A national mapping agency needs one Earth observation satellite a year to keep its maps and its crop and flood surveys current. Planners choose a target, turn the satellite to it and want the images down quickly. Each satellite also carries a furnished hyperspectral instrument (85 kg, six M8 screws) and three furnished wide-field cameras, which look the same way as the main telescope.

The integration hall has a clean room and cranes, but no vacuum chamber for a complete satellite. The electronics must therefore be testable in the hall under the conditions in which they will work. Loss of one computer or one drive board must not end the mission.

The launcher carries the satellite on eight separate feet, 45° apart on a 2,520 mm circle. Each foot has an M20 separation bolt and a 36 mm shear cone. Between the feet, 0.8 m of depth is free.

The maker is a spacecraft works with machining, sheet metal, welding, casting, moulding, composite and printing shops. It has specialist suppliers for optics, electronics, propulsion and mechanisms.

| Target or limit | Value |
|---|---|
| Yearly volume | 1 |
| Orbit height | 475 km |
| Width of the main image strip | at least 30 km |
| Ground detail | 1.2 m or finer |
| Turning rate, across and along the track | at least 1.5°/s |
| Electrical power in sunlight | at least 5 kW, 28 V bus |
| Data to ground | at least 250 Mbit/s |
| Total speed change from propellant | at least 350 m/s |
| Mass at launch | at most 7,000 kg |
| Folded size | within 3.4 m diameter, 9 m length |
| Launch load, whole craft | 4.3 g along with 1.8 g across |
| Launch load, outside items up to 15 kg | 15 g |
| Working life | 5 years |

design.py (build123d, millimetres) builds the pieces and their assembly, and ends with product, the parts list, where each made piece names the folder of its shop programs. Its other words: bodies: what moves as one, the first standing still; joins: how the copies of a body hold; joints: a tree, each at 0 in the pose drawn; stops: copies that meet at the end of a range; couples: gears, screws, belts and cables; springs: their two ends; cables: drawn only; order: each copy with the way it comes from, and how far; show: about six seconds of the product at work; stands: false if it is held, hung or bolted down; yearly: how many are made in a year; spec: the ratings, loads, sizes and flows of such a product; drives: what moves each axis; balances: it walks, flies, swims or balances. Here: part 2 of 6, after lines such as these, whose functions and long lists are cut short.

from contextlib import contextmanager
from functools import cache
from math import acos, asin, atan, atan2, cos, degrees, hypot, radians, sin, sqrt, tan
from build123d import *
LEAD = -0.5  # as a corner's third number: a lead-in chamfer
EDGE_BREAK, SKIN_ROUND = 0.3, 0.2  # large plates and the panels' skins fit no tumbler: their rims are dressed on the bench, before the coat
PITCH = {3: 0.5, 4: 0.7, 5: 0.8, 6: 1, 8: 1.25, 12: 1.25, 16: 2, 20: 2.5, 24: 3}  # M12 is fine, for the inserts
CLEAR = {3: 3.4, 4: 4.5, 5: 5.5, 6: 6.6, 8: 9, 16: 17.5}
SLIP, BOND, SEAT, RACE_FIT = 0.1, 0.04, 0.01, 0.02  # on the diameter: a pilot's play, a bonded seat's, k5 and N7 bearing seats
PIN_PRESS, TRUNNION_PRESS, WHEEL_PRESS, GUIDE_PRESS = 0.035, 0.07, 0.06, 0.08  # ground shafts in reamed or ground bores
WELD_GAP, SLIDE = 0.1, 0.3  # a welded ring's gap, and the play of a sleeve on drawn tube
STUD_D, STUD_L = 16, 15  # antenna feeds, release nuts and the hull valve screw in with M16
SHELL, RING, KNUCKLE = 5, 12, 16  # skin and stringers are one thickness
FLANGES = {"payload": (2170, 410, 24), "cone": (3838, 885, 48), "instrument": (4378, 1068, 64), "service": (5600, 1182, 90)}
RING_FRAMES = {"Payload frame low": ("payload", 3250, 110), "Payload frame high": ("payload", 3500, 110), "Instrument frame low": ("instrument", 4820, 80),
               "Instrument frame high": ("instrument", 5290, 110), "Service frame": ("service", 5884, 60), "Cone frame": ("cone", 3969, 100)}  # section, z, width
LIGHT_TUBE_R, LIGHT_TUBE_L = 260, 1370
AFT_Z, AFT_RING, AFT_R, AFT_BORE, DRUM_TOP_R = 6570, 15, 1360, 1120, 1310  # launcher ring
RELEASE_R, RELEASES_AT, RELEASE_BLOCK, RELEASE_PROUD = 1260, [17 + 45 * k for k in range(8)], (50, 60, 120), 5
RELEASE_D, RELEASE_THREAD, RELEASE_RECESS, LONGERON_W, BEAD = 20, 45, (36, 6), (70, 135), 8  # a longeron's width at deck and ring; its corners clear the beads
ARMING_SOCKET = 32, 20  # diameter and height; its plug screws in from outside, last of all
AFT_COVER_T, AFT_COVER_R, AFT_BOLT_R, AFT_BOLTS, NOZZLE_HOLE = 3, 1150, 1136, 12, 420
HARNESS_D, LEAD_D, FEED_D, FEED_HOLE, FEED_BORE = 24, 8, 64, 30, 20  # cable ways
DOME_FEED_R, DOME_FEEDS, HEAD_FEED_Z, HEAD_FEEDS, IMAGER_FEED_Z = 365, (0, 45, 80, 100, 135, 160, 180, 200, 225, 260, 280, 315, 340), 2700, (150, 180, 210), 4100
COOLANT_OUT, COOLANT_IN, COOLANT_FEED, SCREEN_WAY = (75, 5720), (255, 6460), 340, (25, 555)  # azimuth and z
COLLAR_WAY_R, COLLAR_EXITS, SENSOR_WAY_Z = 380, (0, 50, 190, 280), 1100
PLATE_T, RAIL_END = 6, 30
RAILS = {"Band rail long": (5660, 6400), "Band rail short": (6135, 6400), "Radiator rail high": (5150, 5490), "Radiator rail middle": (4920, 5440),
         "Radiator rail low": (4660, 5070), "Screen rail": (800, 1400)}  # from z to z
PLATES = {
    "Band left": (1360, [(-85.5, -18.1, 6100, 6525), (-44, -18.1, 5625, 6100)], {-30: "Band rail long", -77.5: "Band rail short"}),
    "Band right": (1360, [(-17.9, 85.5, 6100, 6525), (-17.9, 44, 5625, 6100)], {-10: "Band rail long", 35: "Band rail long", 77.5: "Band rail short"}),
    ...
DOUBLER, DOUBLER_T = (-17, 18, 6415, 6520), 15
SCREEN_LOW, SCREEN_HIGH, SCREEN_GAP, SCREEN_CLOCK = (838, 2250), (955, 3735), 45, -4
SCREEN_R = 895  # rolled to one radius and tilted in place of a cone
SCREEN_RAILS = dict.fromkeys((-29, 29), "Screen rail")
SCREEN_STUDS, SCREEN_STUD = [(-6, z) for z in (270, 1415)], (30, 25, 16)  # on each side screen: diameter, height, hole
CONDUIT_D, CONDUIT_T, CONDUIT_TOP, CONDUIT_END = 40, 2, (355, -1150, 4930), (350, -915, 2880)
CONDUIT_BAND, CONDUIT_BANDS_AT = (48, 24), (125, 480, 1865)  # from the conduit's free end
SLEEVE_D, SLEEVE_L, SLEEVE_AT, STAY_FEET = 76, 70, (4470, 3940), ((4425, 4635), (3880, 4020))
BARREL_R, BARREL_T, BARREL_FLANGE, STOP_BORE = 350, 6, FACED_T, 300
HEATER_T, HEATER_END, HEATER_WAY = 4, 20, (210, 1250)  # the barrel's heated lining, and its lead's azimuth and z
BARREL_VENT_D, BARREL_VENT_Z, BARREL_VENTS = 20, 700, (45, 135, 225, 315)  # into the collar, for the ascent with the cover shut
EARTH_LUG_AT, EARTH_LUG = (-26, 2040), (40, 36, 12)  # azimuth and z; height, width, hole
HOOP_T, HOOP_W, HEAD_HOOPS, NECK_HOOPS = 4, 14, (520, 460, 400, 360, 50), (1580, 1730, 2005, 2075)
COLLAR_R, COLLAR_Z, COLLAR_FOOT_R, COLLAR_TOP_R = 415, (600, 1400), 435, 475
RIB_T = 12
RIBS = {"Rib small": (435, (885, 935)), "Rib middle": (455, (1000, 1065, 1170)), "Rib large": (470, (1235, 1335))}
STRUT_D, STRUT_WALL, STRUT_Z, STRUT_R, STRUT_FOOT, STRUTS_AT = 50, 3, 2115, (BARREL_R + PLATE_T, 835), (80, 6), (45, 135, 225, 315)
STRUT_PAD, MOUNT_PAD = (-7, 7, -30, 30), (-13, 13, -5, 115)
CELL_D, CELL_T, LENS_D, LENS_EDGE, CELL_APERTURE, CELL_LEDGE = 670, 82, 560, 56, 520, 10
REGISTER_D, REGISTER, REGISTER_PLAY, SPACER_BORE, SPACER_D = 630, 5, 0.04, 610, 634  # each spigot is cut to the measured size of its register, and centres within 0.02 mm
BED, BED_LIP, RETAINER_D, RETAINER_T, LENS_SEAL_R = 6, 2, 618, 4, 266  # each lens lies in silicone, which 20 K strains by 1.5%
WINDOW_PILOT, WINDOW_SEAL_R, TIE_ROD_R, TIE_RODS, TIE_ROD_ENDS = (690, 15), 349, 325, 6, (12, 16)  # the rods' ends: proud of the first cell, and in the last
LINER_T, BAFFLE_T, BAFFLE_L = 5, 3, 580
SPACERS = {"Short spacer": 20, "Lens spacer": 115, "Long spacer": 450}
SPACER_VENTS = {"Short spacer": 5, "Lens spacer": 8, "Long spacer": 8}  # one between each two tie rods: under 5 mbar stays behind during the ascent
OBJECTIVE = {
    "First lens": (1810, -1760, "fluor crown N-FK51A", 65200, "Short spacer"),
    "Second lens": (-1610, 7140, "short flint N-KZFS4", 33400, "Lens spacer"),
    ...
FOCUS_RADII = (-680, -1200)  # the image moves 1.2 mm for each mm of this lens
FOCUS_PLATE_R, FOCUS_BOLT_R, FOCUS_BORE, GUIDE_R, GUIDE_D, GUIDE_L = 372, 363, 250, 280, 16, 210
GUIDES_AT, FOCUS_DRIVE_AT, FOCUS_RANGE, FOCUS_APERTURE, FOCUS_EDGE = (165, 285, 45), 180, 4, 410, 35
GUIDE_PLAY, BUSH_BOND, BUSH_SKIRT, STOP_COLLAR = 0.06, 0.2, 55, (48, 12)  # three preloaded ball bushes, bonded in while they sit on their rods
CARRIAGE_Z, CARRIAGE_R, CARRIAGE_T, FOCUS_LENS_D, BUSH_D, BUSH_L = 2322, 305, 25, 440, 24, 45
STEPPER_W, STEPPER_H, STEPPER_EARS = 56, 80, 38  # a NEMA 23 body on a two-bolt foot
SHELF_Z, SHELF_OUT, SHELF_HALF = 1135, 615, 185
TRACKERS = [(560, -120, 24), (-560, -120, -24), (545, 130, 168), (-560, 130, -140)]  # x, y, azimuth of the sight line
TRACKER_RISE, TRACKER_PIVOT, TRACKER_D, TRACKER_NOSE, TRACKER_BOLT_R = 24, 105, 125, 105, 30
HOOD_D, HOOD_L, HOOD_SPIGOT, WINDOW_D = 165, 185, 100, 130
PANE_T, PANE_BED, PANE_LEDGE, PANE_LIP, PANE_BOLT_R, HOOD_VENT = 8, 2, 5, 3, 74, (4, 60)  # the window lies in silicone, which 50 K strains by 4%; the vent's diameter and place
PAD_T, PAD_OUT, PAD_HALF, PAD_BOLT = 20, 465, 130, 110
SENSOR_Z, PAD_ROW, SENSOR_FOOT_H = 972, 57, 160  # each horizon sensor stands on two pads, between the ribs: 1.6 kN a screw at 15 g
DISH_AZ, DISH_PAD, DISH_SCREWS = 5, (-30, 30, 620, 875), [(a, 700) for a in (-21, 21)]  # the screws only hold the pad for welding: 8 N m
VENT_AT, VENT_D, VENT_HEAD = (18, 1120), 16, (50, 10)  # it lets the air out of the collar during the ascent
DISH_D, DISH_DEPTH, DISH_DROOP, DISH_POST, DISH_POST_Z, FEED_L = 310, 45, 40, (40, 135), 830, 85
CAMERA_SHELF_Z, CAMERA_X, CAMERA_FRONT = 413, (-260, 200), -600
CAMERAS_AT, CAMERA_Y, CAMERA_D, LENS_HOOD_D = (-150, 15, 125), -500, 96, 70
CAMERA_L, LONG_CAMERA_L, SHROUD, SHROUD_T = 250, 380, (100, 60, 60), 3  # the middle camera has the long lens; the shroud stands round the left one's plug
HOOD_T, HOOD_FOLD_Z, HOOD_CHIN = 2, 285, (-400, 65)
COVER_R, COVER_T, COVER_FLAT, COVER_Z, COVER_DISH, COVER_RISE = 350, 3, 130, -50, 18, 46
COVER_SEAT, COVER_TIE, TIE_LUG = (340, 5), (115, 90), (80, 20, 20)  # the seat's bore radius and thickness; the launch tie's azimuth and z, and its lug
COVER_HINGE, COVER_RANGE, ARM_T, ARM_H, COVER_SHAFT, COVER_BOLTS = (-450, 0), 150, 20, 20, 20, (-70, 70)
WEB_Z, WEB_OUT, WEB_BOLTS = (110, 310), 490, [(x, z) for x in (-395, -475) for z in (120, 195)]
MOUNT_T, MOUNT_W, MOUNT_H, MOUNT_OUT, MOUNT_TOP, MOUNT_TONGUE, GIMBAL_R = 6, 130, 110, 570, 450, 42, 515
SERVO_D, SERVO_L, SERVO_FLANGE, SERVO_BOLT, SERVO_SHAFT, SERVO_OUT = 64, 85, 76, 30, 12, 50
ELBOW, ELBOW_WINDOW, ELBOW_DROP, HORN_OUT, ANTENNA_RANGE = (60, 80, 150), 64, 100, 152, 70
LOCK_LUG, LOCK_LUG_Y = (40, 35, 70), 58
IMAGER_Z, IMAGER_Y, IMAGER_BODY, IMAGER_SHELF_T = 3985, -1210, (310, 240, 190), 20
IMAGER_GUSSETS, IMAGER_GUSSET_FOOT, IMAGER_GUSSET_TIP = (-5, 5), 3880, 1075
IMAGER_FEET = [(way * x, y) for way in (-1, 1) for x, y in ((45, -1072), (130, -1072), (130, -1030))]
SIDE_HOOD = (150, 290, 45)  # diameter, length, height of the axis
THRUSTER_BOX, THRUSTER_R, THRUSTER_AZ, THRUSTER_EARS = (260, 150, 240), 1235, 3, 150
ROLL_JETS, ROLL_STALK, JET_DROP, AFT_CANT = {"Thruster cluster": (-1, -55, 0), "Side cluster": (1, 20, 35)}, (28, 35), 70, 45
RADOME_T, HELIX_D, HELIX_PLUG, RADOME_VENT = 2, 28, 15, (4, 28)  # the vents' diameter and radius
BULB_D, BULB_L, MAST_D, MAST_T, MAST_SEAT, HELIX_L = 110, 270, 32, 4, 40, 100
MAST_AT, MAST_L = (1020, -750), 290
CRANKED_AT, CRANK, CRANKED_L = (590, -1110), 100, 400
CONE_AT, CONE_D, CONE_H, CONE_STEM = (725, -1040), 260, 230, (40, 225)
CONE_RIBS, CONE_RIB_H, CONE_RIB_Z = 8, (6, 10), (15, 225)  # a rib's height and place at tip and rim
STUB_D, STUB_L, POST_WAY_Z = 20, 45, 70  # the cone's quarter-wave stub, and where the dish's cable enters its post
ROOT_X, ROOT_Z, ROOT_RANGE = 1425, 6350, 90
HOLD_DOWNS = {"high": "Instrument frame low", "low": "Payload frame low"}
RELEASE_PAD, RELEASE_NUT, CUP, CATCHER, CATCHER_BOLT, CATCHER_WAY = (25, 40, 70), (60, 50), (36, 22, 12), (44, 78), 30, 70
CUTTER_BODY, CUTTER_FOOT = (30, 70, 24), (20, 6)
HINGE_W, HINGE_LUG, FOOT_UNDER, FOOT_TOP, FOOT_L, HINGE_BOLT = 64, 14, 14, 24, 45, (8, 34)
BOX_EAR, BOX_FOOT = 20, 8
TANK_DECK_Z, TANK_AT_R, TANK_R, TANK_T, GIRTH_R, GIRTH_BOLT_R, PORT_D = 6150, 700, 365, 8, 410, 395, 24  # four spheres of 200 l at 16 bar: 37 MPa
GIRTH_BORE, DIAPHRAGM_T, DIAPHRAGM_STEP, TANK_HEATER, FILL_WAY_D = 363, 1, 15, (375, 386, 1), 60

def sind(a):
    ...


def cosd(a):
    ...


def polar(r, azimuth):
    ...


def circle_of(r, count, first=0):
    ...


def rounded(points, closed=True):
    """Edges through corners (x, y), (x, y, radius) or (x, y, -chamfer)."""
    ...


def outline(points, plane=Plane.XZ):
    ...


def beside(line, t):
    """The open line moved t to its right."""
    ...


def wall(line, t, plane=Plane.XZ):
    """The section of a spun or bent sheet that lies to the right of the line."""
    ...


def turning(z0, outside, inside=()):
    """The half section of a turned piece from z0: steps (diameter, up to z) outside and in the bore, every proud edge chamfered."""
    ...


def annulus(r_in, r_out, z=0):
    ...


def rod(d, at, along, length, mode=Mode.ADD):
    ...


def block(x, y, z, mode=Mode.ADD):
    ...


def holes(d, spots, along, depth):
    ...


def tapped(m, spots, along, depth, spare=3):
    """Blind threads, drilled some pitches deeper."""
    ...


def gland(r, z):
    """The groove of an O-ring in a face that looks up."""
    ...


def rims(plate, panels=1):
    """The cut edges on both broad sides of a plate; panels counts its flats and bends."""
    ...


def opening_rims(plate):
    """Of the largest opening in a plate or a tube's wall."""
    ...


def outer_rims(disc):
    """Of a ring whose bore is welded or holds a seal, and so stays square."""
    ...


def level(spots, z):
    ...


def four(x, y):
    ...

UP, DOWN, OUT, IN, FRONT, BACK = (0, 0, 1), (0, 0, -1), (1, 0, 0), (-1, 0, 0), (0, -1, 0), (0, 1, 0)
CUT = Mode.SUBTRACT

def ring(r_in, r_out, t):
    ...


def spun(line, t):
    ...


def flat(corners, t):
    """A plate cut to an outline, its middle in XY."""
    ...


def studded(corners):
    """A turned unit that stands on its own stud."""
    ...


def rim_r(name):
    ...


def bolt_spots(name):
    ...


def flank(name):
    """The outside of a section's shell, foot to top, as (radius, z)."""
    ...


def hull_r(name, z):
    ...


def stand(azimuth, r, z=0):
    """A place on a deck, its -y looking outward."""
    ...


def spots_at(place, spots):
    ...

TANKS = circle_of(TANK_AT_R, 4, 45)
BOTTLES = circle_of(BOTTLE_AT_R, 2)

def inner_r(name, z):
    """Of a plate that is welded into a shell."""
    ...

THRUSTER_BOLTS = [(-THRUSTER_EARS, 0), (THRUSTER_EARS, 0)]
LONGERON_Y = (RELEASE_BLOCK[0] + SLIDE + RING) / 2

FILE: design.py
def make_longeron():
    foot = TANK_DECK_Z + RING
    low, high = (sqrt(inner_r("service", z) ** 2 - (LONGERON_Y + RING / 2) ** 2) for z in (foot, AFT_Z))
    return flat([(low, foot, -BEAD), (high, AFT_Z, -BEAD), (high - LONGERON_W[1], AFT_Z), (high - LONGERON_W[1], AFT_Z - RELEASE_BLOCK[2], 100), (low - LONGERON_W[0], foot)], RING)


def make_umbilical_socket():
    return studded([(32, 0), (32, 8, -1), (26, 8), (26, 45, -1), (22, 45), (22, 25), (0, 25)])


def make_separation_switch():
    return studded([(14, 0), (14, 30, -2), (0, 30)])


def make_navigation_antenna():
    return studded([(16, 0), (16, 40), (45, 40), (45, 62, 18), (0, 62)])


def make_magnetometer():
    return studded([(30, 0), (30, 70, -5), (0, 70)])


def make_arming_socket():
    d, h = ARMING_SOCKET
    floor = h - STUD_L - 1
    return studded([(d / 2, 0), (d / 2, h, -1), (STUD_D / 2, h), (STUD_D / 2, floor), (0, floor)])


def make_arming_plug():
    return studded([(13, 0), (13, 18, -1), (0, 18)])


def make_aft_cover():
    with BuildPart() as part:
        extrude(annulus(NOZZLE_HOLE / 2 + 30, AFT_COVER_R), AFT_COVER_T)
        holes(FILL_WAY_D, level(TANKS + BOTTLES, 0), UP, AFT_COVER_T)  # over the fill ports
        chamfer(rims(part), EDGE_BREAK)
        holes(CLEAR[8], level(circle_of(AFT_BOLT_R, AFT_BOLTS, 15), 0), UP, AFT_COVER_T)
    return part.part


# ======== Radiators, screens and their rails

def radial(azimuth, r, z):
    """A place on a cylinder, its z looking outward."""
    return stand(azimuth, r, z) * Rot(90, 0, 0)


def rail_screws(rails):
    return [(a, z) for a, name in rails.items() for z in (RAILS[name][0] + RAIL_END, RAILS[name][1] - RAIL_END)]


def hold_down(level):
    """A release nut's section and z, on the hull's +x side."""
    section, z, _ = RING_FRAMES[HOLD_DOWNS[level]]
    return section, z + RING / 2


def curved_plate(r, fields, rails=None, t=PLATE_T, dressed=True):
    with BuildPart() as part:
        for a0, a1, z0, z1 in fields:
            side = Plane((0, 0, 0), x_dir=(*polar(1, a0), 0), z_dir=(*polar(1, a0 - 90), 0))
            revolve(outline([(r - t, z0), (r, z0), (r, z1), (r - t, z1)], side), Axis.Z, a1 - a0)
        if dressed:
            chamfer(rims(part), EDGE_BREAK)
        for a, z in rail_screws(rails or {}):
            holes(CLEAR[6], [(*polar(r + 1, a), z)], (*polar(-1, a), 0), PLATE_T + 2)
    return part.part


def make_band_left():
    return curved_plate(*PLATES["Band left"])


def make_band_right():
    return curved_plate(*PLATES["Band right"])


def make_band_doubler():
    return curved_plate(AFT_R + DOUBLER_T, [DOUBLER], t=DOUBLER_T)


def make_radiator_upper():
    return curved_plate(*PLATES["Radiator upper"])


def make_radiator_lower():
    return curved_plate(*PLATES["Radiator lower"])


def make_radiator_stepped():
    return curved_plate(*PLATES["Radiator stepped"])


def make_radiator_side():
    with BuildPart() as part:
        add(curved_plate(*PLATES["Radiator side"]))
        holes(CATCHER_WAY, [(0, 0, hold_down("high")[1])], OUT, ROOT_X)  # over the release nut
        chamfer(opening_rims(part), EDGE_BREAK)
    return part.part


SCREEN_TILT = degrees(atan((SCREEN_HIGH[0] - SCREEN_LOW[0]) / (SCREEN_HIGH[1] - SCREEN_LOW[1])))
SCREEN_L = round((SCREEN_HIGH[1] - SCREEN_LOW[1]) / cosd(SCREEN_TILT))
SCREEN_PLACE = Pos(0, -SCREEN_LOW[0], SCREEN_LOW[1]) * Rot(SCREEN_TILT, 0, 0) * Pos(0, SCREEN_R, 0)


def make_screen():
    low, high = (degrees(asin((r * sind(45) - SCREEN_GAP * cosd(45) / 2) / SCREEN_R)) for r, _ in (SCREEN_LOW, SCREEN_HIGH))

    def wedge(share):
        """Between the screen's two long edges, with their breaks."""
        half, bevel, inner = low + (high - low) * share, degrees((PLATE_T + EDGE_BREAK) / SCREEN_R), SCREEN_R - PLATE_T
        side = [(inner - PLATE_T, half - bevel), (inner + EDGE_BREAK, half), (SCREEN_R - EDGE_BREAK, half), (SCREEN_R + PLATE_T, half - bevel), (2 * SCREEN_R, half - bevel)]
        return outline([*(polar(r, -a) for r, a in side), *(polar(r, a) for r, a in side[::-1])], Plane.XY.offset(share * (SCREEN_L + 2) - 1))
    with BuildPart() as part:
        extrude(annulus(SCREEN_R - PLATE_T, SCREEN_R), SCREEN_L)
        chamfer(part.edges().filter_by(GeomType.CIRCLE), EDGE_BREAK)
        loft([wedge(k / 8) for k in range(9)], ruled=True, mode=Mode.INTERSECT)
        for a, z in rail_screws(SCREEN_RAILS):
            holes(CLEAR[6], [(*polar(SCREEN_R + 1, a), z)], (*polar(-1, a), 0), PLATE_T + 2)
        holes(2 * LEAD_D, [(*polar(SCREEN_R + 1, SCREEN_WAY[0]), SCREEN_WAY[1])], (*polar(-1, SCREEN_WAY[0]), 0), PLATE_T + 2)  # cable way
        chamfer(opening_rims(part), EDGE_BREAK)
    return part.part


def make_side_screen():
    nut = (Rot(0, 0, SCREEN_CLOCK + 90) * SCREEN_PLACE).inverse() * Pos(0, 0, hold_down("low")[1]) * Rot(0, 90, 0)
    mouth = (nut * Pos(0, 0, hull_r(*hold_down("low")) + RELEASE_PAD[0] + RELEASE_NUT[1] + PLATE_T)).position
    with BuildPart() as part:
        add(make_screen())
        holes(CATCHER_WAY, [(0, 0, mouth.Z)], (mouth.X, mouth.Y, 0), 2 * SCREEN_R)  # over the release nut
        chamfer(opening_rims(part), EDGE_BREAK)
        for a, z in SCREEN_STUDS:
            holes(SCREEN_STUD[2], [(*polar(SCREEN_R + 1, a), z)], (*polar(-1, a), 0), PLATE_T + 2)
    return part.part


def make_screen_stud():
    d, height, hole = SCREEN_STUD
    with BuildPart() as part:
        revolve(turning(-PLATE_T, [(hole - SLIDE, 0), (d, height)]), Axis.Z)
    return part.part


def to_shell(head, section):
    """How far the shell lies from a place, down its -z."""
    length = 0
    for _ in range(20):
        foot = (head * Pos(0, 0, -length)).position
        length += hypot(foot.X, foot.Y) - hull_r(section, foot.Z)
    return length


# Each plate: its piece, its place, the section that carries it, its radius and its rails
CLADDING = [("Side screen" if k % 2 else "Screen", Rot(0, 0, SCREEN_CLOCK + 90 * k) * SCREEN_PLACE, "payload", SCREEN_R, SCREEN_RAILS) for k in range(4)]
CLADDING += [(name, Rot(0, 0, turn), "service" if "Band" in name else "instrument", r, rails) for name, (r, _, rails) in PLATES.items() for turn in (0, 180)]
RAIL_SEATS = [(name, section, at * radial(a, r - PLATE_T - 0.02, 0)) for _, at, section, r, rails in CLADDING for a, name in rails.items()]


def rail(name):
    """Along x; its outer edge carries a plate, its inner edge follows the shell."""
    _, section, seat = next(entry for entry in RAIL_SEATS if entry[0] == name)
    ends = [(z, 0.03 - min(to_shell(seat * Pos(x, z), section) for x in (-RING / 2, 0, RING / 2))) for z in RAILS[name]]
    with BuildPart() as part:
        add(flat([*ends, *((z, 0) for z, _ in ends[::-1])], RING))
        tapped(6, [(z, 0, 0) for _, z in rail_screws({0: name})], FRONT, 13)
    return part.part


def make_band_rail_long():
    return rail("Band rail long")


def make_band_rail_short():
    return rail("Band rail short")


def make_radiator_rail_high():
    return rail("Radiator rail high")


def make_radiator_rail_middle():
    return rail("Radiator rail middle")


def make_radiator_rail_low():
    return rail("Radiator rail low")


def make_screen_rail():
    return rail("Screen rail")


CONDUIT_WAY = Vector(CONDUIT_TOP) - Vector(CONDUIT_END)
CONDUIT_L = round(CONDUIT_WAY.length)


def sleeve_place(z):
    """On the conduit, z along it and x away from the hull."""
    at = Vector(CONDUIT_END) + CONDUIT_WAY * ((z - CONDUIT_END[2]) / CONDUIT_WAY.Z)
    out, along = Vector(at.X, at.Y).normalized(), CONDUIT_WAY.normalized()
    return Plane(at, x_dir=out - along * out.dot(along), z_dir=along).location


STAYS = {"instrument": ("Conduit stay short", sleeve_place(SLEEVE_AT[0])), "cone": ("Conduit stay long", sleeve_place(SLEEVE_AT[1]))}


def make_conduit():
    with BuildPart() as part:
        extrude(annulus(CONDUIT_D / 2 - CONDUIT_T, CONDUIT_D / 2), CONDUIT_L)
        chamfer(part.edges().filter_by(GeomType.CIRCLE), EDGE_BREAK)
    return part.part


def make_conduit_band():
    d, length = CONDUIT_BAND
    with BuildPart() as part:
        revolve(turning(0, [(d, length)], [(CONDUIT_D + SLIDE, length)]), Axis.Z)
    return part.part


def make_conduit_sleeve():
    with BuildPart() as part:
        revolve(outline([((CONDUIT_D + SLIDE) / 2, -SLEEVE_L / 2, LEAD), (SLEEVE_D / 2, -SLEEVE_L / 2, -8), (SLEEVE_D / 2, SLEEVE_L / 2, -8), ((CONDUIT_D + SLIDE) / 2, SLEEVE_L / 2, LEAD)]), Axis.Z)
        holes(6, [(SLEEVE_D / 2, 0, 0)], IN, SLEEVE_D / 2)
    return part.part


def gusset(section, foot, tip):
    """Corners as (radius, z), from the lower end of its foot on the shell."""
    return flat([(hull_r(section, foot[0]), foot[0]), *tip, (hull_r(section, foot[1]), foot[1])], RING)


def edgewise(azimuth):
    return Rot(0, 0, azimuth - 90) * Plane.XZ.location


def stay(section, foot):
    tip = [(STAYS[section][1] * Pos(-SLEEVE_D / 2, 0, z)).position for z in (-15, 15)]
    return gusset(section, foot, [(hypot(p.X, p.Y), p.Z) for p in tip])


def make_conduit_stay_short():
    return stay("instrument", STAY_FEET[0])


def make_conduit_stay_long():
    return stay("cone", STAY_FEET[1])


# ======== Hyperspectral imager on the cone

def make_imager_shelf():
    with BuildPart() as part:
        with BuildSketch():
            with Locations((0, IMAGER_Y + IMAGER_BODY[1] / 2 + 2)):
                Rectangle(IMAGER_BODY[0], 220, align=(Align.CENTER, Align.MIN))
            Circle(hull_r("cone", IMAGER_Z) + WELD_GAP, mode=CUT)
        extrude(amount=IMAGER_SHELF_T)
        chamfer(rims(part), EDGE_BREAK)
        holes(8, level(IMAGER_FEET, 0), UP, IMAGER_SHELF_T)
    return part.part


def make_imager_gusset():
    top = IMAGER_Z - IMAGER_SHELF_T
    return gusset("cone", (IMAGER_GUSSET_FOOT, top), [(IMAGER_GUSSET_TIP, top - 10), (IMAGER_GUSSET_TIP, top)])


def make_imager_web():
    """Inside the cone, behind each gusset: it takes the gusset's thrust to the foot ring, while the cone's frame takes the shelf's pull."""
    foot, (_, top, width) = flank("cone")[0][1] + SHELL, RING_FRAMES["Cone frame"]
    edge = inner_r("cone", top) - width + BEAD
    return flat([(edge, foot), (inner_r("cone", foot), foot, -KNUCKLE), (inner_r("cone", top), top), (edge, top)], RING)


def make_imager():
    w, d, h = IMAGER_BODY
    neck, barrel, mouth, bottom = -170, -340, -400, -490
    with BuildPart() as part:
        Box(w, d, h, align=(Align.CENTER, Align.CENTER, Align.MIN))
        chamfer(part.edges().filter_by(Axis.Z).group_by(Axis.Y)[0], 20)
        block((-w / 2, w / 2), (d / 2, d / 2 + 95), (0, 16))
        holes(CLEAR[8], [(x, y - IMAGER_Y, 0) for x, y in IMAGER_FEET], UP, 16)
        rod(HOOD_SPIGOT, (-w / 2 - 20, 0, SIDE_HOOD[2]), OUT, w + 40)
        rod(SIDE_HOOD[0], (-w / 2, 0, SIDE_HOOD[2]), OUT, w)
        for x in (-78, 78):
            rod(92, (x, -30, h), UP, 150)
            holes(70, [(x, -30, h + 150)], DOWN, 60)
        block((-145, 145), (-40, 110), (neck, 0))
        rod(185, (0, -10, 0), DOWN, -mouth)
        rod(215, (0, -10, barrel + 40), DOWN, barrel + 40 - mouth)
        block((-160, 125), (-125, 110), (bottom, mouth))
        holes(135, [(10, -10, bottom)], UP, 70)
        rod(60, (-185, -90, bottom - 45), UP, 125)
    return part.part


def make_imager_hood():
    d, length, _ = SIDE_HOOD
    with BuildPart() as part:
        revolve(turning(0, [(d, length)], [(HOOD_SPIGOT + SLIP, 60), (d - 10, length)]), Axis.Z)
    return part.part


# ======== Wide end: thrusters and fixed antennas

def roll_jet(name):
    """The roll nozzle's root on its stalk, and the way that it fires."""
    side, inward, aft = ROLL_JETS[name]
    return Plane((side * (THRUSTER_BOX[0] / 2 + ROLL_STALK[1]), 0, THRUSTER_BOX[2] - JET_DROP), z_dir=(side * cosd(inward) * cosd(aft), sind(inward), cosd(inward) * sind(aft)))


def cluster(name):
    w, d, h = THRUSTER_BOX
    bell = Solid.revolve(Face(Wire(rounded([(0, -10), (12, -10), (12, 25), (28, 35), (12, 70), (0, 70)]))), 360, Axis.Y).rotate(Axis.X, 90)
    roll, (stalk, reach) = roll_jet(name), ROLL_STALK
    with BuildPart() as part:
        Box(w, d, h, align=(Align.CENTER, Align.CENTER, Align.MIN))
        block((-THRUSTER_EARS - 15, THRUSTER_EARS + 15), (-d / 2, d / 2), (0, BOX_FOOT))
        holes(CLEAR[8], level(THRUSTER_BOLTS, 0), UP, BOX_FOOT)
        rod(stalk, roll.origin, (-roll.origin.X, 0, 0), reach)
        with Locations(roll.origin):
            Sphere(stalk / 2 + 4)
        with Locations(roll, *[Plane((x, d / 2, h - JET_DROP), z_dir=(0, cosd(AFT_CANT), sind(AFT_CANT))) for x in (-60, 60)]):
            add(bell)
        with Locations((0, 0, h)):  # the axial nozzle
            Cone(6, 25, JET_DROP, align=(Align.CENTER, Align.CENTER, Align.MAX), mode=CUT)
    return part.part


def make_thruster_cluster():
    return cluster("Thruster cluster")


def make_side_cluster():
    return cluster("Side cluster")


def make_mast():
    return ring(MAST_D / 2 - MAST_T, MAST_D / 2, MAST_L)


CRANK_BEND, ROD_BEND, CRANK_ANGLE, CRANK_FOOT = 130, 145, 25, 60  # radii of four diameters, which 6061-T6 takes cold


def cranked(offset, length, foot, bend=CRANK_BEND):
    """A centre line up z that steps sideways along x."""
    knee = foot + bend * tan(radians(CRANK_ANGLE / 2))
    return [(0, 0), (0, knee, bend), (offset, knee + offset / tan(radians(CRANK_ANGLE)), bend), (offset, length)]


def make_cranked_mast():
    with BuildPart() as part:
        sweep(annulus(MAST_D / 2 - MAST_T, MAST_D / 2), Plane.XZ * Wire(rounded(cranked(CRANK, CRANKED_L, CRANK_FOOT), closed=False)))
    return part.part


def make_radome():
    """A thin shell, 25 mm or more clear of the helix; the ledge of its socket sits on the mast's end."""
    r, socket, ledge, t = BULB_D / 2, (MAST_D + SLIDE) / 2, HELIX_D / 2 + 0.5, RADOME_T
    skin = [(socket + 8, 0), (r, 60), (r - 2, 64), (r, 68), (r, 130), (r - 8, 140), (r - 22, BULB_L, 20), (0, BULB_L)]
    room = beside(skin, -t)
    with BuildPart() as part:
        revolve(outline([(socket, 0, LEAD), *skin, *room[:0:-1], (socket + 16, MAST_SEAT / 2), (socket + 2 * t, MAST_SEAT / 2), (socket + 2 * t, MAST_SEAT + t), (ledge, MAST_SEAT + t), (ledge, MAST_SEAT), (socket, MAST_SEAT)]), Axis.Z)
        holes(RADOME_VENT[0], level(circle_of(RADOME_VENT[1], 2), 0), UP, MAST_SEAT)
    return part.part


def make_helix():
    with BuildPart() as part:
        revolve(turning(-HELIX_PLUG, [(MAST_D - 2 * MAST_T - SLIDE, 0), (HELIX_D, HELIX_L)]), Axis.Z)
    return part.part


POST_BORE, POST_THREAD = STUD_D - PITCH[STUD_D], 20
CONE_LINE = [(CLEAR[STUD_D] / 2, 0), (25, 0, 6), (CONE_D / 2, CONE_H)]


def make_cone_antenna():
    """The earthed skirt of the stub on its tip."""
    return spun(CONE_LINE, HOOD_T)


def make_cone_rib():
    (r0, _, _), (r1, _) = CONE_LINE[1:]
    slope = (r1 - r0) / CONE_H
    foot = [(r0 + slope * z + HOOD_T * hypot(1, slope) + BOND, z) for z in CONE_RIB_Z]
    return flat([*foot[::-1], *((r + h, z - slope * h, 2) for (r, z), h in zip(foot, CONE_RIB_H))], HOOD_T)


def make_cone_floor():
    """The gap round the stem vents the cone."""
    return ring(CONE_STEM[0] / 2 + 1, CONE_D / 2 + HOOD_T, HOOD_T)


def make_cone_stem():
    d, length = CONE_STEM
    with BuildPart() as part:
        extrude(annulus(POST_BORE / 2, d / 2), length + CONE_H)
        holes(STUD_D, [(0, 0, length + CONE_H)], DOWN, POST_THREAD)
    return part.part


def make_cone_feed():
    return studded([(18, 0), (18, 6, -1), (STUB_D / 2, 6), (STUB_D / 2, STUB_L, 6), (0, STUB_L)])


# ======== Telescope tube: barrel, hoops, collar and struts

BARREL_L, BARREL_BORE = FLANGES["payload"][0] - BARREL_FLANGE, BARREL_R - BARREL_T
FOCUS_BOLTS = circle_of(FOCUS_BOLT_R, 18, 10)


def barrel_vents(z):
    for a in BARREL_VENTS:
        holes(BARREL_VENT_D, [(0, 0, z)], (*polar(1, a), 0), BARREL_R + 1)


def make_barrel():
    """A shroud: the objective hangs from the flange, 5 mm clear of the lining."""
    with BuildPart() as part:
        extrude(annulus(BARREL_BORE, BARREL_R), BARREL_L)
        holes(LEAD_D, [(0, 0, HEATER_WAY[1])], (*polar(1, HEATER_WAY[0]), 0), BARREL_R + 1)
        barrel_vents(BARREL_VENT_Z)
    return part.part


def make_barrel_heater():
    with BuildPart() as part:
        extrude(annulus(BARREL_BORE - HEATER_T, BARREL_BORE - BOND), BARREL_L - 2 * HEATER_END)
        barrel_vents(BARREL_VENT_Z - HEATER_END)
    return part.part


def make_earth_lug():
    height, width, d = EARTH_LUG
    with BuildPart() as part:
        add(flat([(x, -r, d * (r > BARREL_R)) for x, r in ((-width / 2, BARREL_R - RING), (-width / 2, BARREL_R + height), (width / 2, BARREL_R + height), (width / 2, BARREL_R - RING))], RING))
        holes(2 * (BARREL_R + WELD_GAP), [(0, 0, -RING / 2)], UP, RING)
        holes(d, [(0, -BARREL_R - height / 2, -RING / 2)], UP, RING)
    return part.part


def make_aperture_ring():
    return ring(STOP_BORE, BARREL_BORE - WELD_GAP, RING)


def make_hoop():
    with BuildPart() as part:
        extrude(annulus(BARREL_R + WELD_GAP, BARREL_R + WELD_GAP + HOOP_T), HOOP_W)
        chamfer(outer_rims(part), EDGE_BREAK)
    return part.part


def make_barrel_flange():
    with BuildPart() as part:
        extrude(annulus((WINDOW_PILOT[0] + REGISTER_PLAY) / 2, rim_r("payload")), BARREL_FLANGE)  # faced, bored and grooved after welding
        chamfer(outer_rims(part), EDGE_BREAK)
        gland(WINDOW_SEAL_R, BARREL_FLANGE)
        holes(CLEAR[8], level(bolt_spots("payload"), 0), UP, BARREL_FLANGE)
        tapped(6, level(FOCUS_BOLTS, BARREL_FLANGE), DOWN, 13)  # blind, as they lie on the seal's pressure side
    return part.part


def make_collar_shell():
    with BuildPart() as part:
        extrude(annulus(COLLAR_R - SHELL, COLLAR_R), COLLAR_Z[1] - COLLAR_Z[0] - 2 * RIB_T)
        holes(HARNESS_D, [(-COLLAR_R, 0, SENSOR_WAY_Z - COLLAR_Z[0] - RIB_T)], OUT, 2 * COLLAR_R)
        for d, azimuth, z in ((VENT_D, *VENT_AT), *((8, DISH_AZ + a, z) for a, z in DISH_SCREWS)):
            holes(d, [(*polar(COLLAR_R + 1, azimuth), z - COLLAR_Z[0] - RIB_T)], (*polar(-1, azimuth), 0), SHELL + 2)
    return part.part


def collar_end(r, ways):
    with BuildPart() as part:
        extrude(annulus(BARREL_R + WELD_GAP, r), RIB_T)
        chamfer(outer_rims(part), EDGE_BREAK)
        holes(FEED_HOLE, [(*polar(COLLAR_WAY_R, a), 0) for a in ways], UP, RIB_T)
        chamfer(part.edges().filter_by(GeomType.CIRCLE).group_by(SortBy.RADIUS)[0], EDGE_BREAK)
    return part.part


def make_collar_foot():
    return collar_end(COLLAR_FOOT_R, COLLAR_EXITS)


def make_collar_top():
    return collar_end(COLLAR_TOP_R, HEAD_FEEDS)


def collar_rib(name):
    with BuildPart() as part:
        extrude(annulus(COLLAR_R + WELD_GAP, RIBS[name][0]), RIB_T)
        chamfer(outer_rims(part), EDGE_BREAK)
    return part.part


def make_rib_small():
    return collar_rib("Rib small")


def make_rib_middle():
    return collar_rib("Rib middle")


def make_rib_large():
    return collar_rib("Rib large")


def make_strut_pad():
    return curved_plate(BARREL_R + PLATE_T, [STRUT_PAD], dressed=False)


def make_strut():
    return ring(STRUT_D / 2 - STRUT_WALL, STRUT_D / 2, STRUT_R[1] - STRUT_R[0])


def make_strut_foot():
    return ring(4, STRUT_FOOT[0] / 2, STRUT_FOOT[1])


# ======== Objective and focus

LENS_Z = REGISTER + CELL_LEDGE
RETAINER_Z, WINDOW_T = LENS_Z + LENS_EDGE + BED_LIP, CELL_T - REGISTER
TIE_SPOTS = circle_of(TIE_ROD_R, TIE_RODS)
STACK_L = sum(CELL_T - 2 * REGISTER + length for *_, spacer in OBJECTIVE.values() for length in [SPACERS.get(spacer)] if spacer)  # first cell's face to the last one's


def make_baffle():
    return ring(REGISTER_D / 2 - SLIDE - BAFFLE_T, REGISTER_D / 2 - SLIDE, BAFFLE_L)


def spacer_tube(name):
    """Faced, with a spigot at each end, and vented."""
    length = SPACERS[name]
    with BuildPart() as part:
        extrude(annulus(SPACER_BORE / 2, REGISTER_D / 2), length)
        extrude(annulus(SPACER_BORE / 2, SPACER_D / 2, REGISTER + 1), length - 2 * (REGISTER + 1))
        for x, y in circle_of(1, TIE_RODS, 180 / TIE_RODS):
            holes(SPACER_VENTS[name], [(0, 0, length / 2)], (x, y, 0), SPACER_D)
    return part.part


def make_short_spacer():
    return spacer_tube("Short spacer")


def make_lens_spacer():
    return spacer_tube("Lens spacer")


def make_long_spacer():
    return spacer_tube("Long spacer")


def make_light_tube():
    return ring(LIGHT_TUBE_R - LINER_T, LIGHT_TUBE_R, LIGHT_TUBE_L)


def cell_seats(top):
    holes(REGISTER_D + REGISTER_PLAY, [(0, 0, 0)], UP, REGISTER)
    holes(LENS_D + 2 * BED, [(0, 0, top)], DOWN, top - LENS_Z)
    holes(RETAINER_D + 1, [(0, 0, top)], DOWN, top - RETAINER_Z + 0.5)


def make_lens_cell():
    with BuildPart() as part:
        extrude(annulus(CELL_APERTURE / 2, CELL_D / 2), CELL_T)
        cell_seats(CELL_T)
        holes(REGISTER_D + REGISTER_PLAY, [(0, 0, CELL_T)], DOWN, REGISTER)
        holes(CLEAR[8], level(TIE_SPOTS, 0), UP, CELL_T)
    return part.part


def make_window_cell():
    """It carries the objective. Its lens is the hull's window, which the gas presses onto a seal in the ledge."""
    with BuildPart() as part:
        extrude(annulus(CELL_APERTURE / 2, CELL_D / 2), WINDOW_T)
        extrude(annulus(CELL_APERTURE / 2, WINDOW_PILOT[0] / 2, WINDOW_T), -RING - WINDOW_PILOT[1])
        extrude(annulus(CELL_APERTURE / 2, FOCUS_PLATE_R, WINDOW_T), -RING)
        cell_seats(WINDOW_T)
        gland(LENS_SEAL_R, LENS_Z)
        holes(CLEAR[6], level(FOCUS_BOLTS, WINDOW_T), DOWN, RING)
        tapped(8, level(TIE_SPOTS, 0), UP, TIE_ROD_ENDS[1] + 3)
    return part.part


def make_lens_bedding():
    """Poured while the lens is held on the axis of its cell's registers."""
    with BuildPart() as part:
        extrude(annulus(LENS_D / 2, LENS_D / 2 + BED), LENS_EDGE)
        extrude(annulus(CELL_APERTURE / 2, LENS_D / 2 + BED, LENS_EDGE), BED_LIP)
    return part.part


def make_lens_retainer():
    """The next spacer, or the focus plate, holds it down on the bedding's lip."""
    return ring(CELL_APERTURE / 2, RETAINER_D / 2, RETAINER_T)


def make_tie_rod():
    return ring(0, 4, STACK_L + sum(TIE_ROD_ENDS))


def lens(d, clear, edge, radii):
    """A radius counts as positive where its centre lies behind the face."""
    front, back = (r * (1 - sqrt(1 - (clear / 2 / r) ** 2)) for r in radii)
    with BuildPart() as part:
        with BuildSketch(Plane.XZ):
            with BuildLine():
                ThreePointArc((-clear / 2, 0), (0, -front), (clear / 2, 0))
                Polyline((clear / 2, 0), (d / 2, 0), (d / 2, edge), (clear / 2, edge))
                ThreePointArc((clear / 2, edge), (0, edge - back), (-clear / 2, edge))
                Line((-clear / 2, edge), (-clear / 2, 0))
            make_face()
            split(bisect_by=Plane.YZ)
        revolve(axis=Axis.Z)
    return part.part


def objective_lens(name):
    return lens(LENS_D, CELL_APERTURE - 4, LENS_EDGE, OBJECTIVE[name][:2])


def make_focus_lens():
    return lens(FOCUS_LENS_D, FOCUS_APERTURE - 4, FOCUS_EDGE, FOCUS_RADII)


GUIDE_SPOTS, FOCUS_DRIVE = [polar(GUIDE_R, a) for a in GUIDES_AT], stand(FOCUS_DRIVE_AT, GUIDE_R)

STEPPER_BOLTS = [(-STEPPER_EARS, 0), (STEPPER_EARS, 0)]
FOCUS_BASE = FLANGES["payload"][0] + 2 * RING


def make_focus_plate():
    with BuildPart() as part:
        extrude(annulus(FOCUS_BORE, FOCUS_PLATE_R), RING)
        holes(CLEAR[6], level(FOCUS_BOLTS, 0), UP, RING)
        holes(GUIDE_D - GUIDE_PRESS, level(GUIDE_SPOTS, 0), UP, RING)
        holes(6, spots_at(FOCUS_DRIVE, STEPPER_BOLTS), UP, RING)
    return part.part


def make_guide_rod():
    return ring(0, GUIDE_D / 2, GUIDE_L)


def bush(skirt):  # its balls are left out
    with BuildPart() as part:
        revolve(turning(-skirt, [(BUSH_D, CARRIAGE_T), (BUSH_D + 6, BUSH_L)], [(GUIDE_D + GUIDE_PLAY, BUSH_L)]), Axis.Z)
    return part.part


def make_guide_bush():
    return bush(BUSH_SKIRT)


def make_steady_bush():
    return bush(0)


def make_focus_bedding():
    return ring(FOCUS_LENS_D / 2, FOCUS_LENS_D / 2 + BED, CARRIAGE_T - CELL_LEDGE)


def make_stop_collar():
    """The carriage is parked against the three collars for launch."""
    d, width = STOP_COLLAR
    with BuildPart() as part:
        revolve(turning(0, [(d, width)], [(GUIDE_D + GUIDE_PLAY, width)]), Axis.Z)
        holes(6, [(d / 2, 0, width / 2)], IN, d / 2)
    return part.part


def make_focus_carriage():
    with BuildPart() as part:
        extrude(annulus(FOCUS_APERTURE / 2, CARRIAGE_R), CARRIAGE_T)
        holes(FOCUS_LENS_D + 2 * BED, [(0, 0, CARRIAGE_T)], DOWN, CARRIAGE_T - CELL_LEDGE)
        holes(BUSH_D + BUSH_BOND, level(GUIDE_SPOTS, 0), UP, CARRIAGE_T)
        holes(CLEAR[6], [tuple(FOCUS_DRIVE.position)], UP, CARRIAGE_T)
    return part.part


def make_focus_stepper():
    with BuildPart() as part:
        Box(STEPPER_W, STEPPER_W, STEPPER_H, align=(Align.CENTER, Align.CENTER, Align.MIN))
        chamfer(part.edges().filter_by(Axis.Z), 5)
        block((-STEPPER_EARS - 8, STEPPER_EARS + 8), (-12, 12), (0, 6))
        holes(CLEAR[6], level(STEPPER_BOLTS, 0), UP, 6)
        holes(14.1, [(0, 0, STEPPER_H)], DOWN, 50)
    return part.part


def make_focus_plunger():
    with BuildPart() as part:
        rod(14, (0, 0, 0), DOWN, CARRIAGE_Z - FOCUS_BASE - STEPPER_H + 35)
        holes(6, [(0, 0, 0)], DOWN, 14)
    return part.part


# ======== Sensors and dish on the collar

TRACKER_BOLTS = circle_of(TRACKER_BOLT_R, 3)
SIGHT = Pos(0, 0, TRACKER_PIVOT) * Rot(90 - TRACKER_RISE, 0, 0)


def tracker_shelf(side):
    with BuildPart() as part:
        with BuildSketch():
            with Locations((side * (SHELF_OUT + 300) / 2, 0)):
                RectangleRounded(SHELF_OUT - 300, 2 * SHELF_HALF, 50)
            Circle(COLLAR_R + WELD_GAP, mode=CUT)
        extrude(amount=RING)
        chamfer(rims(part), EDGE_BREAK)
        holes(CLEAR[6], [at for x, y, a in TRACKERS if x * side > 0 for at in spots_at(Pos(x, y) * Rot(0, 0, a), TRACKER_BOLTS)], UP, RING)
        holes(2 * LEAD_D, [(x, y, 0) for x, y, _ in TRACKERS if x * side > 0], UP, RING)
    return part.part


def make_tracker_shelf_left():
    return tracker_shelf(-1)


def make_tracker_shelf_right():
    return tracker_shelf(1)


def make_star_tracker():
    with BuildPart() as part:
        rod(90, (0, 0, 0), UP, 20)
        rod(76, (0, 0, 0), UP, TRACKER_PIVOT - 20)
        revolve(turning(-45, [(TRACKER_D - 20, -30), (TRACKER_D, TRACKER_NOSE), (HOOD_SPIGOT, TRACKER_NOSE + 20)]).moved(SIGHT), SIGHT.z_axis)
        holes(6, level(TRACKER_BOLTS, 0), UP, 14)
    return part.part


PANE_Z, PANE_BOLTS = HOOD_L - PANE_T - PANE_BED, circle_of(PANE_BOLT_R, 4)


def make_tracker_hood():
    r, base, seat = HOOD_D / 2, HOOD_SPIGOT / 2 + SLIP / 2, WINDOW_D / 2 + PANE_BED
    with BuildPart() as part:
        revolve(outline([(base, 0, LEAD), (TRACKER_D / 2 + 3, 0, LEAD), (r - 10, HOOD_L - 50), (r, HOOD_L - 40), (r, HOOD_L, -2), (seat, HOOD_L, LEAD),
                         (seat, PANE_Z), (WINDOW_D / 2 - PANE_LEDGE, PANE_Z), (base, 20)]), Axis.Z)
        tapped(3, level(PANE_BOLTS, HOOD_L), DOWN, 8)
        holes(HOOD_VENT[0], [(0, 0, HOOD_VENT[1])], FRONT, r)
    return part.part


def make_tracker_window():
    return ring(0, WINDOW_D / 2, PANE_T)


def make_window_bedding():
    with BuildPart() as part:
        extrude(annulus(WINDOW_D / 2, WINDOW_D / 2 + PANE_BED), PANE_T)
        extrude(annulus(WINDOW_D / 2 - PANE_LIP, WINDOW_D / 2 + PANE_BED, PANE_T), PANE_BED)
    return part.part


def make_window_retainer():
    with BuildPart() as part:
        extrude(annulus(WINDOW_D / 2 - PANE_LIP, HOOD_D / 2 - 2), HOOD_T)
        holes(CLEAR[3], level(PANE_BOLTS, 0), UP, HOOD_T)
    return part.part


PAD_BOLTS = four(PAD_BOLT, PAD_ROW)


def make_sensor_pad():
    with BuildPart() as part:
        with BuildSketch():
            with Locations((0, -PAD_OUT)):
                Rectangle(2 * PAD_HALF, 120, align=(Align.CENTER, Align.MIN))
            Circle(COLLAR_R + WELD_GAP, mode=CUT)
        extrude(amount=PAD_T)
        tapped(8, [(x, -PAD_OUT, PAD_T / 2) for x in (-PAD_BOLT, PAD_BOLT)], BACK, 20)
    return part.part


def sensor_flange():
    block((-PAD_HALF, PAD_HALF), (-SENSOR_FOOT_H / 2, SENSOR_FOOT_H / 2), (0, BOX_FOOT))
    holes(CLEAR[8], level(PAD_BOLTS, 0), UP, BOX_FOOT)


def make_horizon_sensor():
    d, width, out = 290, 170, 185
    with BuildPart() as part:
        rod(d, (-width / 2, 0, out), OUT, width)
        fillet(part.edges().filter_by(GeomType.CIRCLE), 60)
        rod(150, (0, 0, BOX_FOOT), UP, 120)
        block((-width / 2 - 8, width / 2 + 8), (-12, 12), (40, out + 100))
        rod(90, (0, 0, out), UP, d / 2 + 20)
        rod(70, (0, 0, 85), BACK, 135)
        sensor_flange()
    return part.part


def make_horizon_scanner():
    d, height, out = 140, 200, 150
    with BuildPart() as part:
        rod(d, (0, -height / 2 + 20, out), BACK, height)
        for y in (-height / 2 + 20, height / 2):
            rod(d + 14, (0, y, out), BACK, 20)
        rod(110, (0, 0, BOX_FOOT), UP, out)
        rod(150, (0, 0, BOX_FOOT), UP, 45)
        sensor_flange()
    return part.part


DISH = [(CLEAR[STUD_D] / 2, 0), (60, 0, 180), (DISH_D / 2, DISH_DEPTH)]


def make_dish_pad():
    with BuildPart() as part:
        add(curved_plate(COLLAR_R + PLATE_T, [DISH_PAD]))
        for a, z in DISH_SCREWS:
            holes(CLEAR[8], [(*polar(COLLAR_R - 1, a), z)], (*polar(1, a), 0), PLATE_T + 2)
    return part.part


def make_collar_vent():
    d, height = VENT_HEAD
    with BuildPart() as part:
        revolve(turning(-2 * SHELL, [(VENT_D - SLIDE, 0), (d, height)], [(VENT_D / 2, height - 3), (d / 2, height)]), Axis.Z)
    return part.part


def make_dish_post():
    d, length = DISH_POST
    with BuildPart() as part:
        extrude(annulus(POST_BORE / 2, d / 2), -length - d)
        split(bisect_by=Plane((0, 0, -length), z_dir=(-sind(DISH_DROOP), 0, cosd(DISH_DROOP))))
        holes(STUD_D, [(0, 0, 0)], DOWN, POST_THREAD)
        holes(POST_BORE - 1, [(0, -d / 2, -POST_WAY_Z)], BACK, d / 2)
    return part.part


def make_dish():
    with BuildPart() as part:
        revolve(wall(DISH, HOOD_T), Axis.Z)
        chamfer(part.edges().sort_by(SortBy.LENGTH)[-2:], EDGE_BREAK)
    return part.part


def make_dish_feed():
    return studded([(16, 0), (16, 15, -1), (11, 15), (11, FEED_L, 4), (0, FEED_L)])


# ======== Wide cameras under their foil hood

CAMERA_BOLTS = [(0, -CAMERA_D / 2 - 10), (0, CAMERA_D / 2 + 10)]
HOOD_BOLTS = (CAMERA_X[0] + 60, CAMERA_X[1] - 60)
HOOD_TOP = CAMERA_SHELF_Z + RING
HOOD_LINE = [(CAMERA_FRONT, HOOD_TOP), (CAMERA_FRONT, HOOD_FOLD_Z, 4), HOOD_CHIN]
CHIN_WAY = (Vector(0, *HOOD_CHIN) - Vector(0, CAMERA_FRONT, HOOD_FOLD_Z)).normalized()
CHIN = Plane((0, CAMERA_FRONT, HOOD_FOLD_Z), x_dir=OUT, z_dir=Vector(OUT).cross(CHIN_WAY))


def make_camera_shelf():
    with BuildPart() as part:
        with BuildSketch():
            with Locations((CAMERA_X[0], CAMERA_FRONT)):
                Rectangle(CAMERA_X[1] - CAMERA_X[0], 350, align=Align.MIN)
            Circle(BARREL_R + WELD_GAP, mode=CUT)
        extrude(amount=RING)
        chamfer(rims(part), EDGE_BREAK)
        holes(6, [(x, CAMERA_Y + y, 0) for x in CAMERAS_AT for _, y in CAMERA_BOLTS], UP, RING)
        holes(2 * LEAD_D, [(x, CAMERA_Y, 0) for x in CAMERAS_AT], UP, RING)
        tapped(5, [(x, CAMERA_FRONT, RING / 2) for x in HOOD_BOLTS], BACK, 12)
    return part.part


def make_camera_hood():
    x0, x1 = CAMERA_X
    length = hypot(HOOD_CHIN[0] - CAMERA_FRONT, HOOD_CHIN[1] - HOOD_FOLD_Z)
    with BuildPart() as part:
        extrude(wall(HOOD_LINE, HOOD_T, Plane.YZ.offset(x0)), x1 - x0)
        for corner in ([(x0, 120), (x0 + 165, length), (x0, length)], [(x1, 175), (x1, length), (x1 - 200, length)]):
            extrude(outline(corner, CHIN), 10, both=True, mode=CUT)
        with BuildSketch(CHIN):
            with Locations(*[(x, (CAMERA_Y - CAMERA_FRONT) / CHIN_WAY.Y - 22) for x in CAMERAS_AT]):
                SlotOverall(135, LENS_HOOD_D + 16, rotation=90)
            with Locations((CAMERAS_AT[1], (CAMERA_Y - CAMERA_FRONT) / CHIN_WAY.Y)):
                SlotOverall(135, LENS_HOOD_D + 16, rotation=90)
        extrude(amount=10, both=True, mode=CUT)
        chamfer(rims(part, panels=3), EDGE_BREAK)
        holes(CLEAR[5], [(x, CAMERA_FRONT, HOOD_TOP - RING / 2) for x in HOOD_BOLTS], FRONT, HOOD_T)
    return part.part


def make_camera_cheek():
    with BuildPart() as part:
        extrude(outline([(CAMERA_FRONT, CAMERA_SHELF_Z), (CAMERA_FRONT, HOOD_FOLD_Z + 4), (CAMERA_FRONT + 75, HOOD_FOLD_Z - 78), (-365, HOOD_FOLD_Z - 78), (-365, CAMERA_SHELF_Z)], Plane.XY), SHELL)
    return part.part


def camera(length):
    with BuildPart() as part:
        block((-CAMERA_D / 2, CAMERA_D / 2), (-CAMERA_D / 2 - 20, CAMERA_D / 2 + 20), (-6, 0))
        rod(CAMERA_D, (0, 0, 0), DOWN, 150)
        rod(LENS_HOOD_D, (0, 0, 0), DOWN, length)
        holes(LENS_HOOD_D - 8, [(0, 0, -length)], UP, 40)
        holes(CLEAR[6], level(CAMERA_BOLTS, 0), DOWN, 6)
    return part.part


def make_wide_camera():
    return camera(CAMERA_L)


def make_long_camera():
    return camera(LONG_CAMERA_L)


def make_plug_shroud():
    w, d, h = SHROUD
    with BuildPart() as part:
        with BuildSketch():
            RectangleRounded(w, d, 2 * SHROUD_T)
            RectangleRounded(w - 2 * SHROUD_T, d - 2 * SHROUD_T, SHROUD_T, mode=CUT)
        extrude(amount=h)
    return part.part


# ======== Lens cover

COVER = [(0, 0), (COVER_FLAT, 0, 200), (COVER_R - COVER_T, COVER_DISH, 10), (COVER_R - COVER_T, COVER_RISE)]
ARM_TOP, FLAT = COVER_Z - COVER_T, 1.5


def make_lens_cover():
    with BuildPart() as part:
        revolve(wall(COVER, COVER_T), Axis.Z)
        holes(CLEAR[6], [(x, 0, 0) for x in COVER_BOLTS], DOWN, COVER_T)
        holes(4, [(0, 0, COVER_RISE - 10)], (*polar(1, COVER_TIE[0]), 0), COVER_R + 1)  # for the launch tie
    return part.part


def make_cover_seat():
    """The rim sinks 1 mm into it; it takes the cover's weight at launch."""
    return ring(COVER_SEAT[0], COVER_R, COVER_SEAT[1])


CUTTER_BOLTS = [(way * HINGE_BOLT[0], 0) for way in (-1, 1)]


def make_tie_lug():
    w, t, h = TIE_LUG
    with BuildPart() as part:
        with BuildSketch():
            Rectangle(w, 2 * h, align=(Align.CENTER, Align.MAX))
            with Locations((0, -BARREL_R - h)):
                Circle(BARREL_R, mode=CUT)
        extrude(amount=t / 2, both=True)
        tapped(6, level(CUTTER_BOLTS, 0), FRONT, 12)
    return part.part


def make_tie_cutter():
    """Its cord leaves toward +y, between the screws. The cords are drawn cut and gone, as in orbit."""
    (w, length, h), (foot, t) = CUTTER_BODY, CUTTER_FOOT
    with BuildPart() as part:
        block((-w / 2, w / 2), (-length, foot / 2), (0, t))
        block((-w / 2, w / 2), (-length, -foot / 2), (0, h))
        holes(CLEAR[6], level(CUTTER_BOLTS, 0), UP, t)
        holes(4, [(0, -foot / 2, h / 2)], FRONT, foot)
    return part.part


def make_cover_arm():
    x, hub = COVER_HINGE[0], COVER_SHAFT / 2 - FLAT + 16
    with BuildPart() as part:
        extrude(outline([(x - hub, hub, 15), (x - hub, ARM_TOP - ARM_H, 15), (100, ARM_TOP - ARM_H, 5), (100, ARM_TOP), (x + hub, ARM_TOP, 15), (x + hub, hub, 15)], Plane.XY), ARM_T)
        chamfer(rims(part), EDGE_BREAK)
        holes(COVER_SHAFT, [(x, 0, 0)], UP, ARM_T)
        holes(6, [(x, hub, ARM_T / 2)], FRONT, hub)
        holes(6, [(at, ARM_TOP, ARM_T / 2) for at in COVER_BOLTS], FRONT, ARM_H)
    return part.part


def make_cover_web():
    with BuildPart() as part:
        extrude(outline([(-BARREL_R, WEB_Z[0]), (-BARREL_R, WEB_Z[1]), (-BARREL_R - 30, WEB_Z[1]), (-WEB_OUT, WEB_Z[0] + 95), (-WEB_OUT, WEB_Z[0])], Plane.XY), RING)
        holes(6, level(WEB_BOLTS, 0), UP, RING)
    return part.part


def make_cover_gearmotor():
    x, face, depth = COVER_HINGE[0], -RING, 90
    with BuildPart() as part:
        block((x - 62, x + 66), (face - depth, face), (-60, 95))
        block((x - 45, x + 70), (face - BOX_FOOT, face), (95, 205))
        block((x - 12, x + 42), (face - depth + 10, face), (95, 210))
        rod(50, (x + 10, face - 50, 155), IN, 110)
        rod(90, (x + 10, face - 50, 210), UP, 145)
        rod(46, (x + 30, face - 50, 355), UP, 55)
        holes(CLEAR[6], [(u, face, z) for u, z in WEB_BOLTS], FRONT, BOX_FOOT)
        holes(COVER_SHAFT + 0.1, [(x, face, 0)], FRONT, 60)
    return part.part


def flatted_shaft(d, inside, outside):
    with BuildPart() as part:
        rod(d - 0.03, (0, 0, -inside), UP, inside + outside)
        block((d / 2 - FLAT, d), (-d, d), (1, outside), mode=CUT)
    return part.part


def make_cover_shaft():
    return flatted_shaft(COVER_SHAFT, 59.9, ARM_T + 4)


# ======== Steered antennas

SERVO_BOLTS = four(SERVO_BOLT, SERVO_BOLT)
MOUNT_LINE = [(-MOUNT_W / 2 + MOUNT_T, MOUNT_H), (-MOUNT_W / 2 + MOUNT_T, MOUNT_T, 10), (MOUNT_W / 2 - MOUNT_T, MOUNT_T, 10), (MOUNT_W / 2 - MOUNT_T, MOUNT_H)]


def make_mount_pad():
    return curved_plate(BARREL_R + PLATE_T, [MOUNT_PAD], dressed=False)


def make_antenna_mount():
    pad = BARREL_R + PLATE_T
    back = sqrt(pad ** 2 - (MOUNT_W / 2 - MOUNT_T) ** 2) + WELD_GAP
    with BuildPart() as part:
        extrude(wall(MOUNT_LINE, MOUNT_T, Plane.XZ.offset(back)), MOUNT_OUT - back)
        for x in (-MOUNT_W, MOUNT_TONGUE):
            block((x, x + MOUNT_W - MOUNT_TONGUE), (-pad - 4, 0), (0, 3 * MOUNT_T), mode=CUT)
        holes(2 * pad, [(0, 0, 0)], UP, MOUNT_T)
        holes(HARNESS_D, [(0, -GIMBAL_R, 0)], UP, MOUNT_T)
        extrude(outline([(-MOUNT_OUT, 3 * MOUNT_T), (-MOUNT_TOP, MOUNT_H), (-MOUNT_OUT, MOUNT_H)], Plane.YZ), MOUNT_W, both=True, mode=CUT)
    return part.part


PULLERS = {"azimuth": (0, LOCK_LUG_Y), "elevation": (HORN_OUT, 0)}
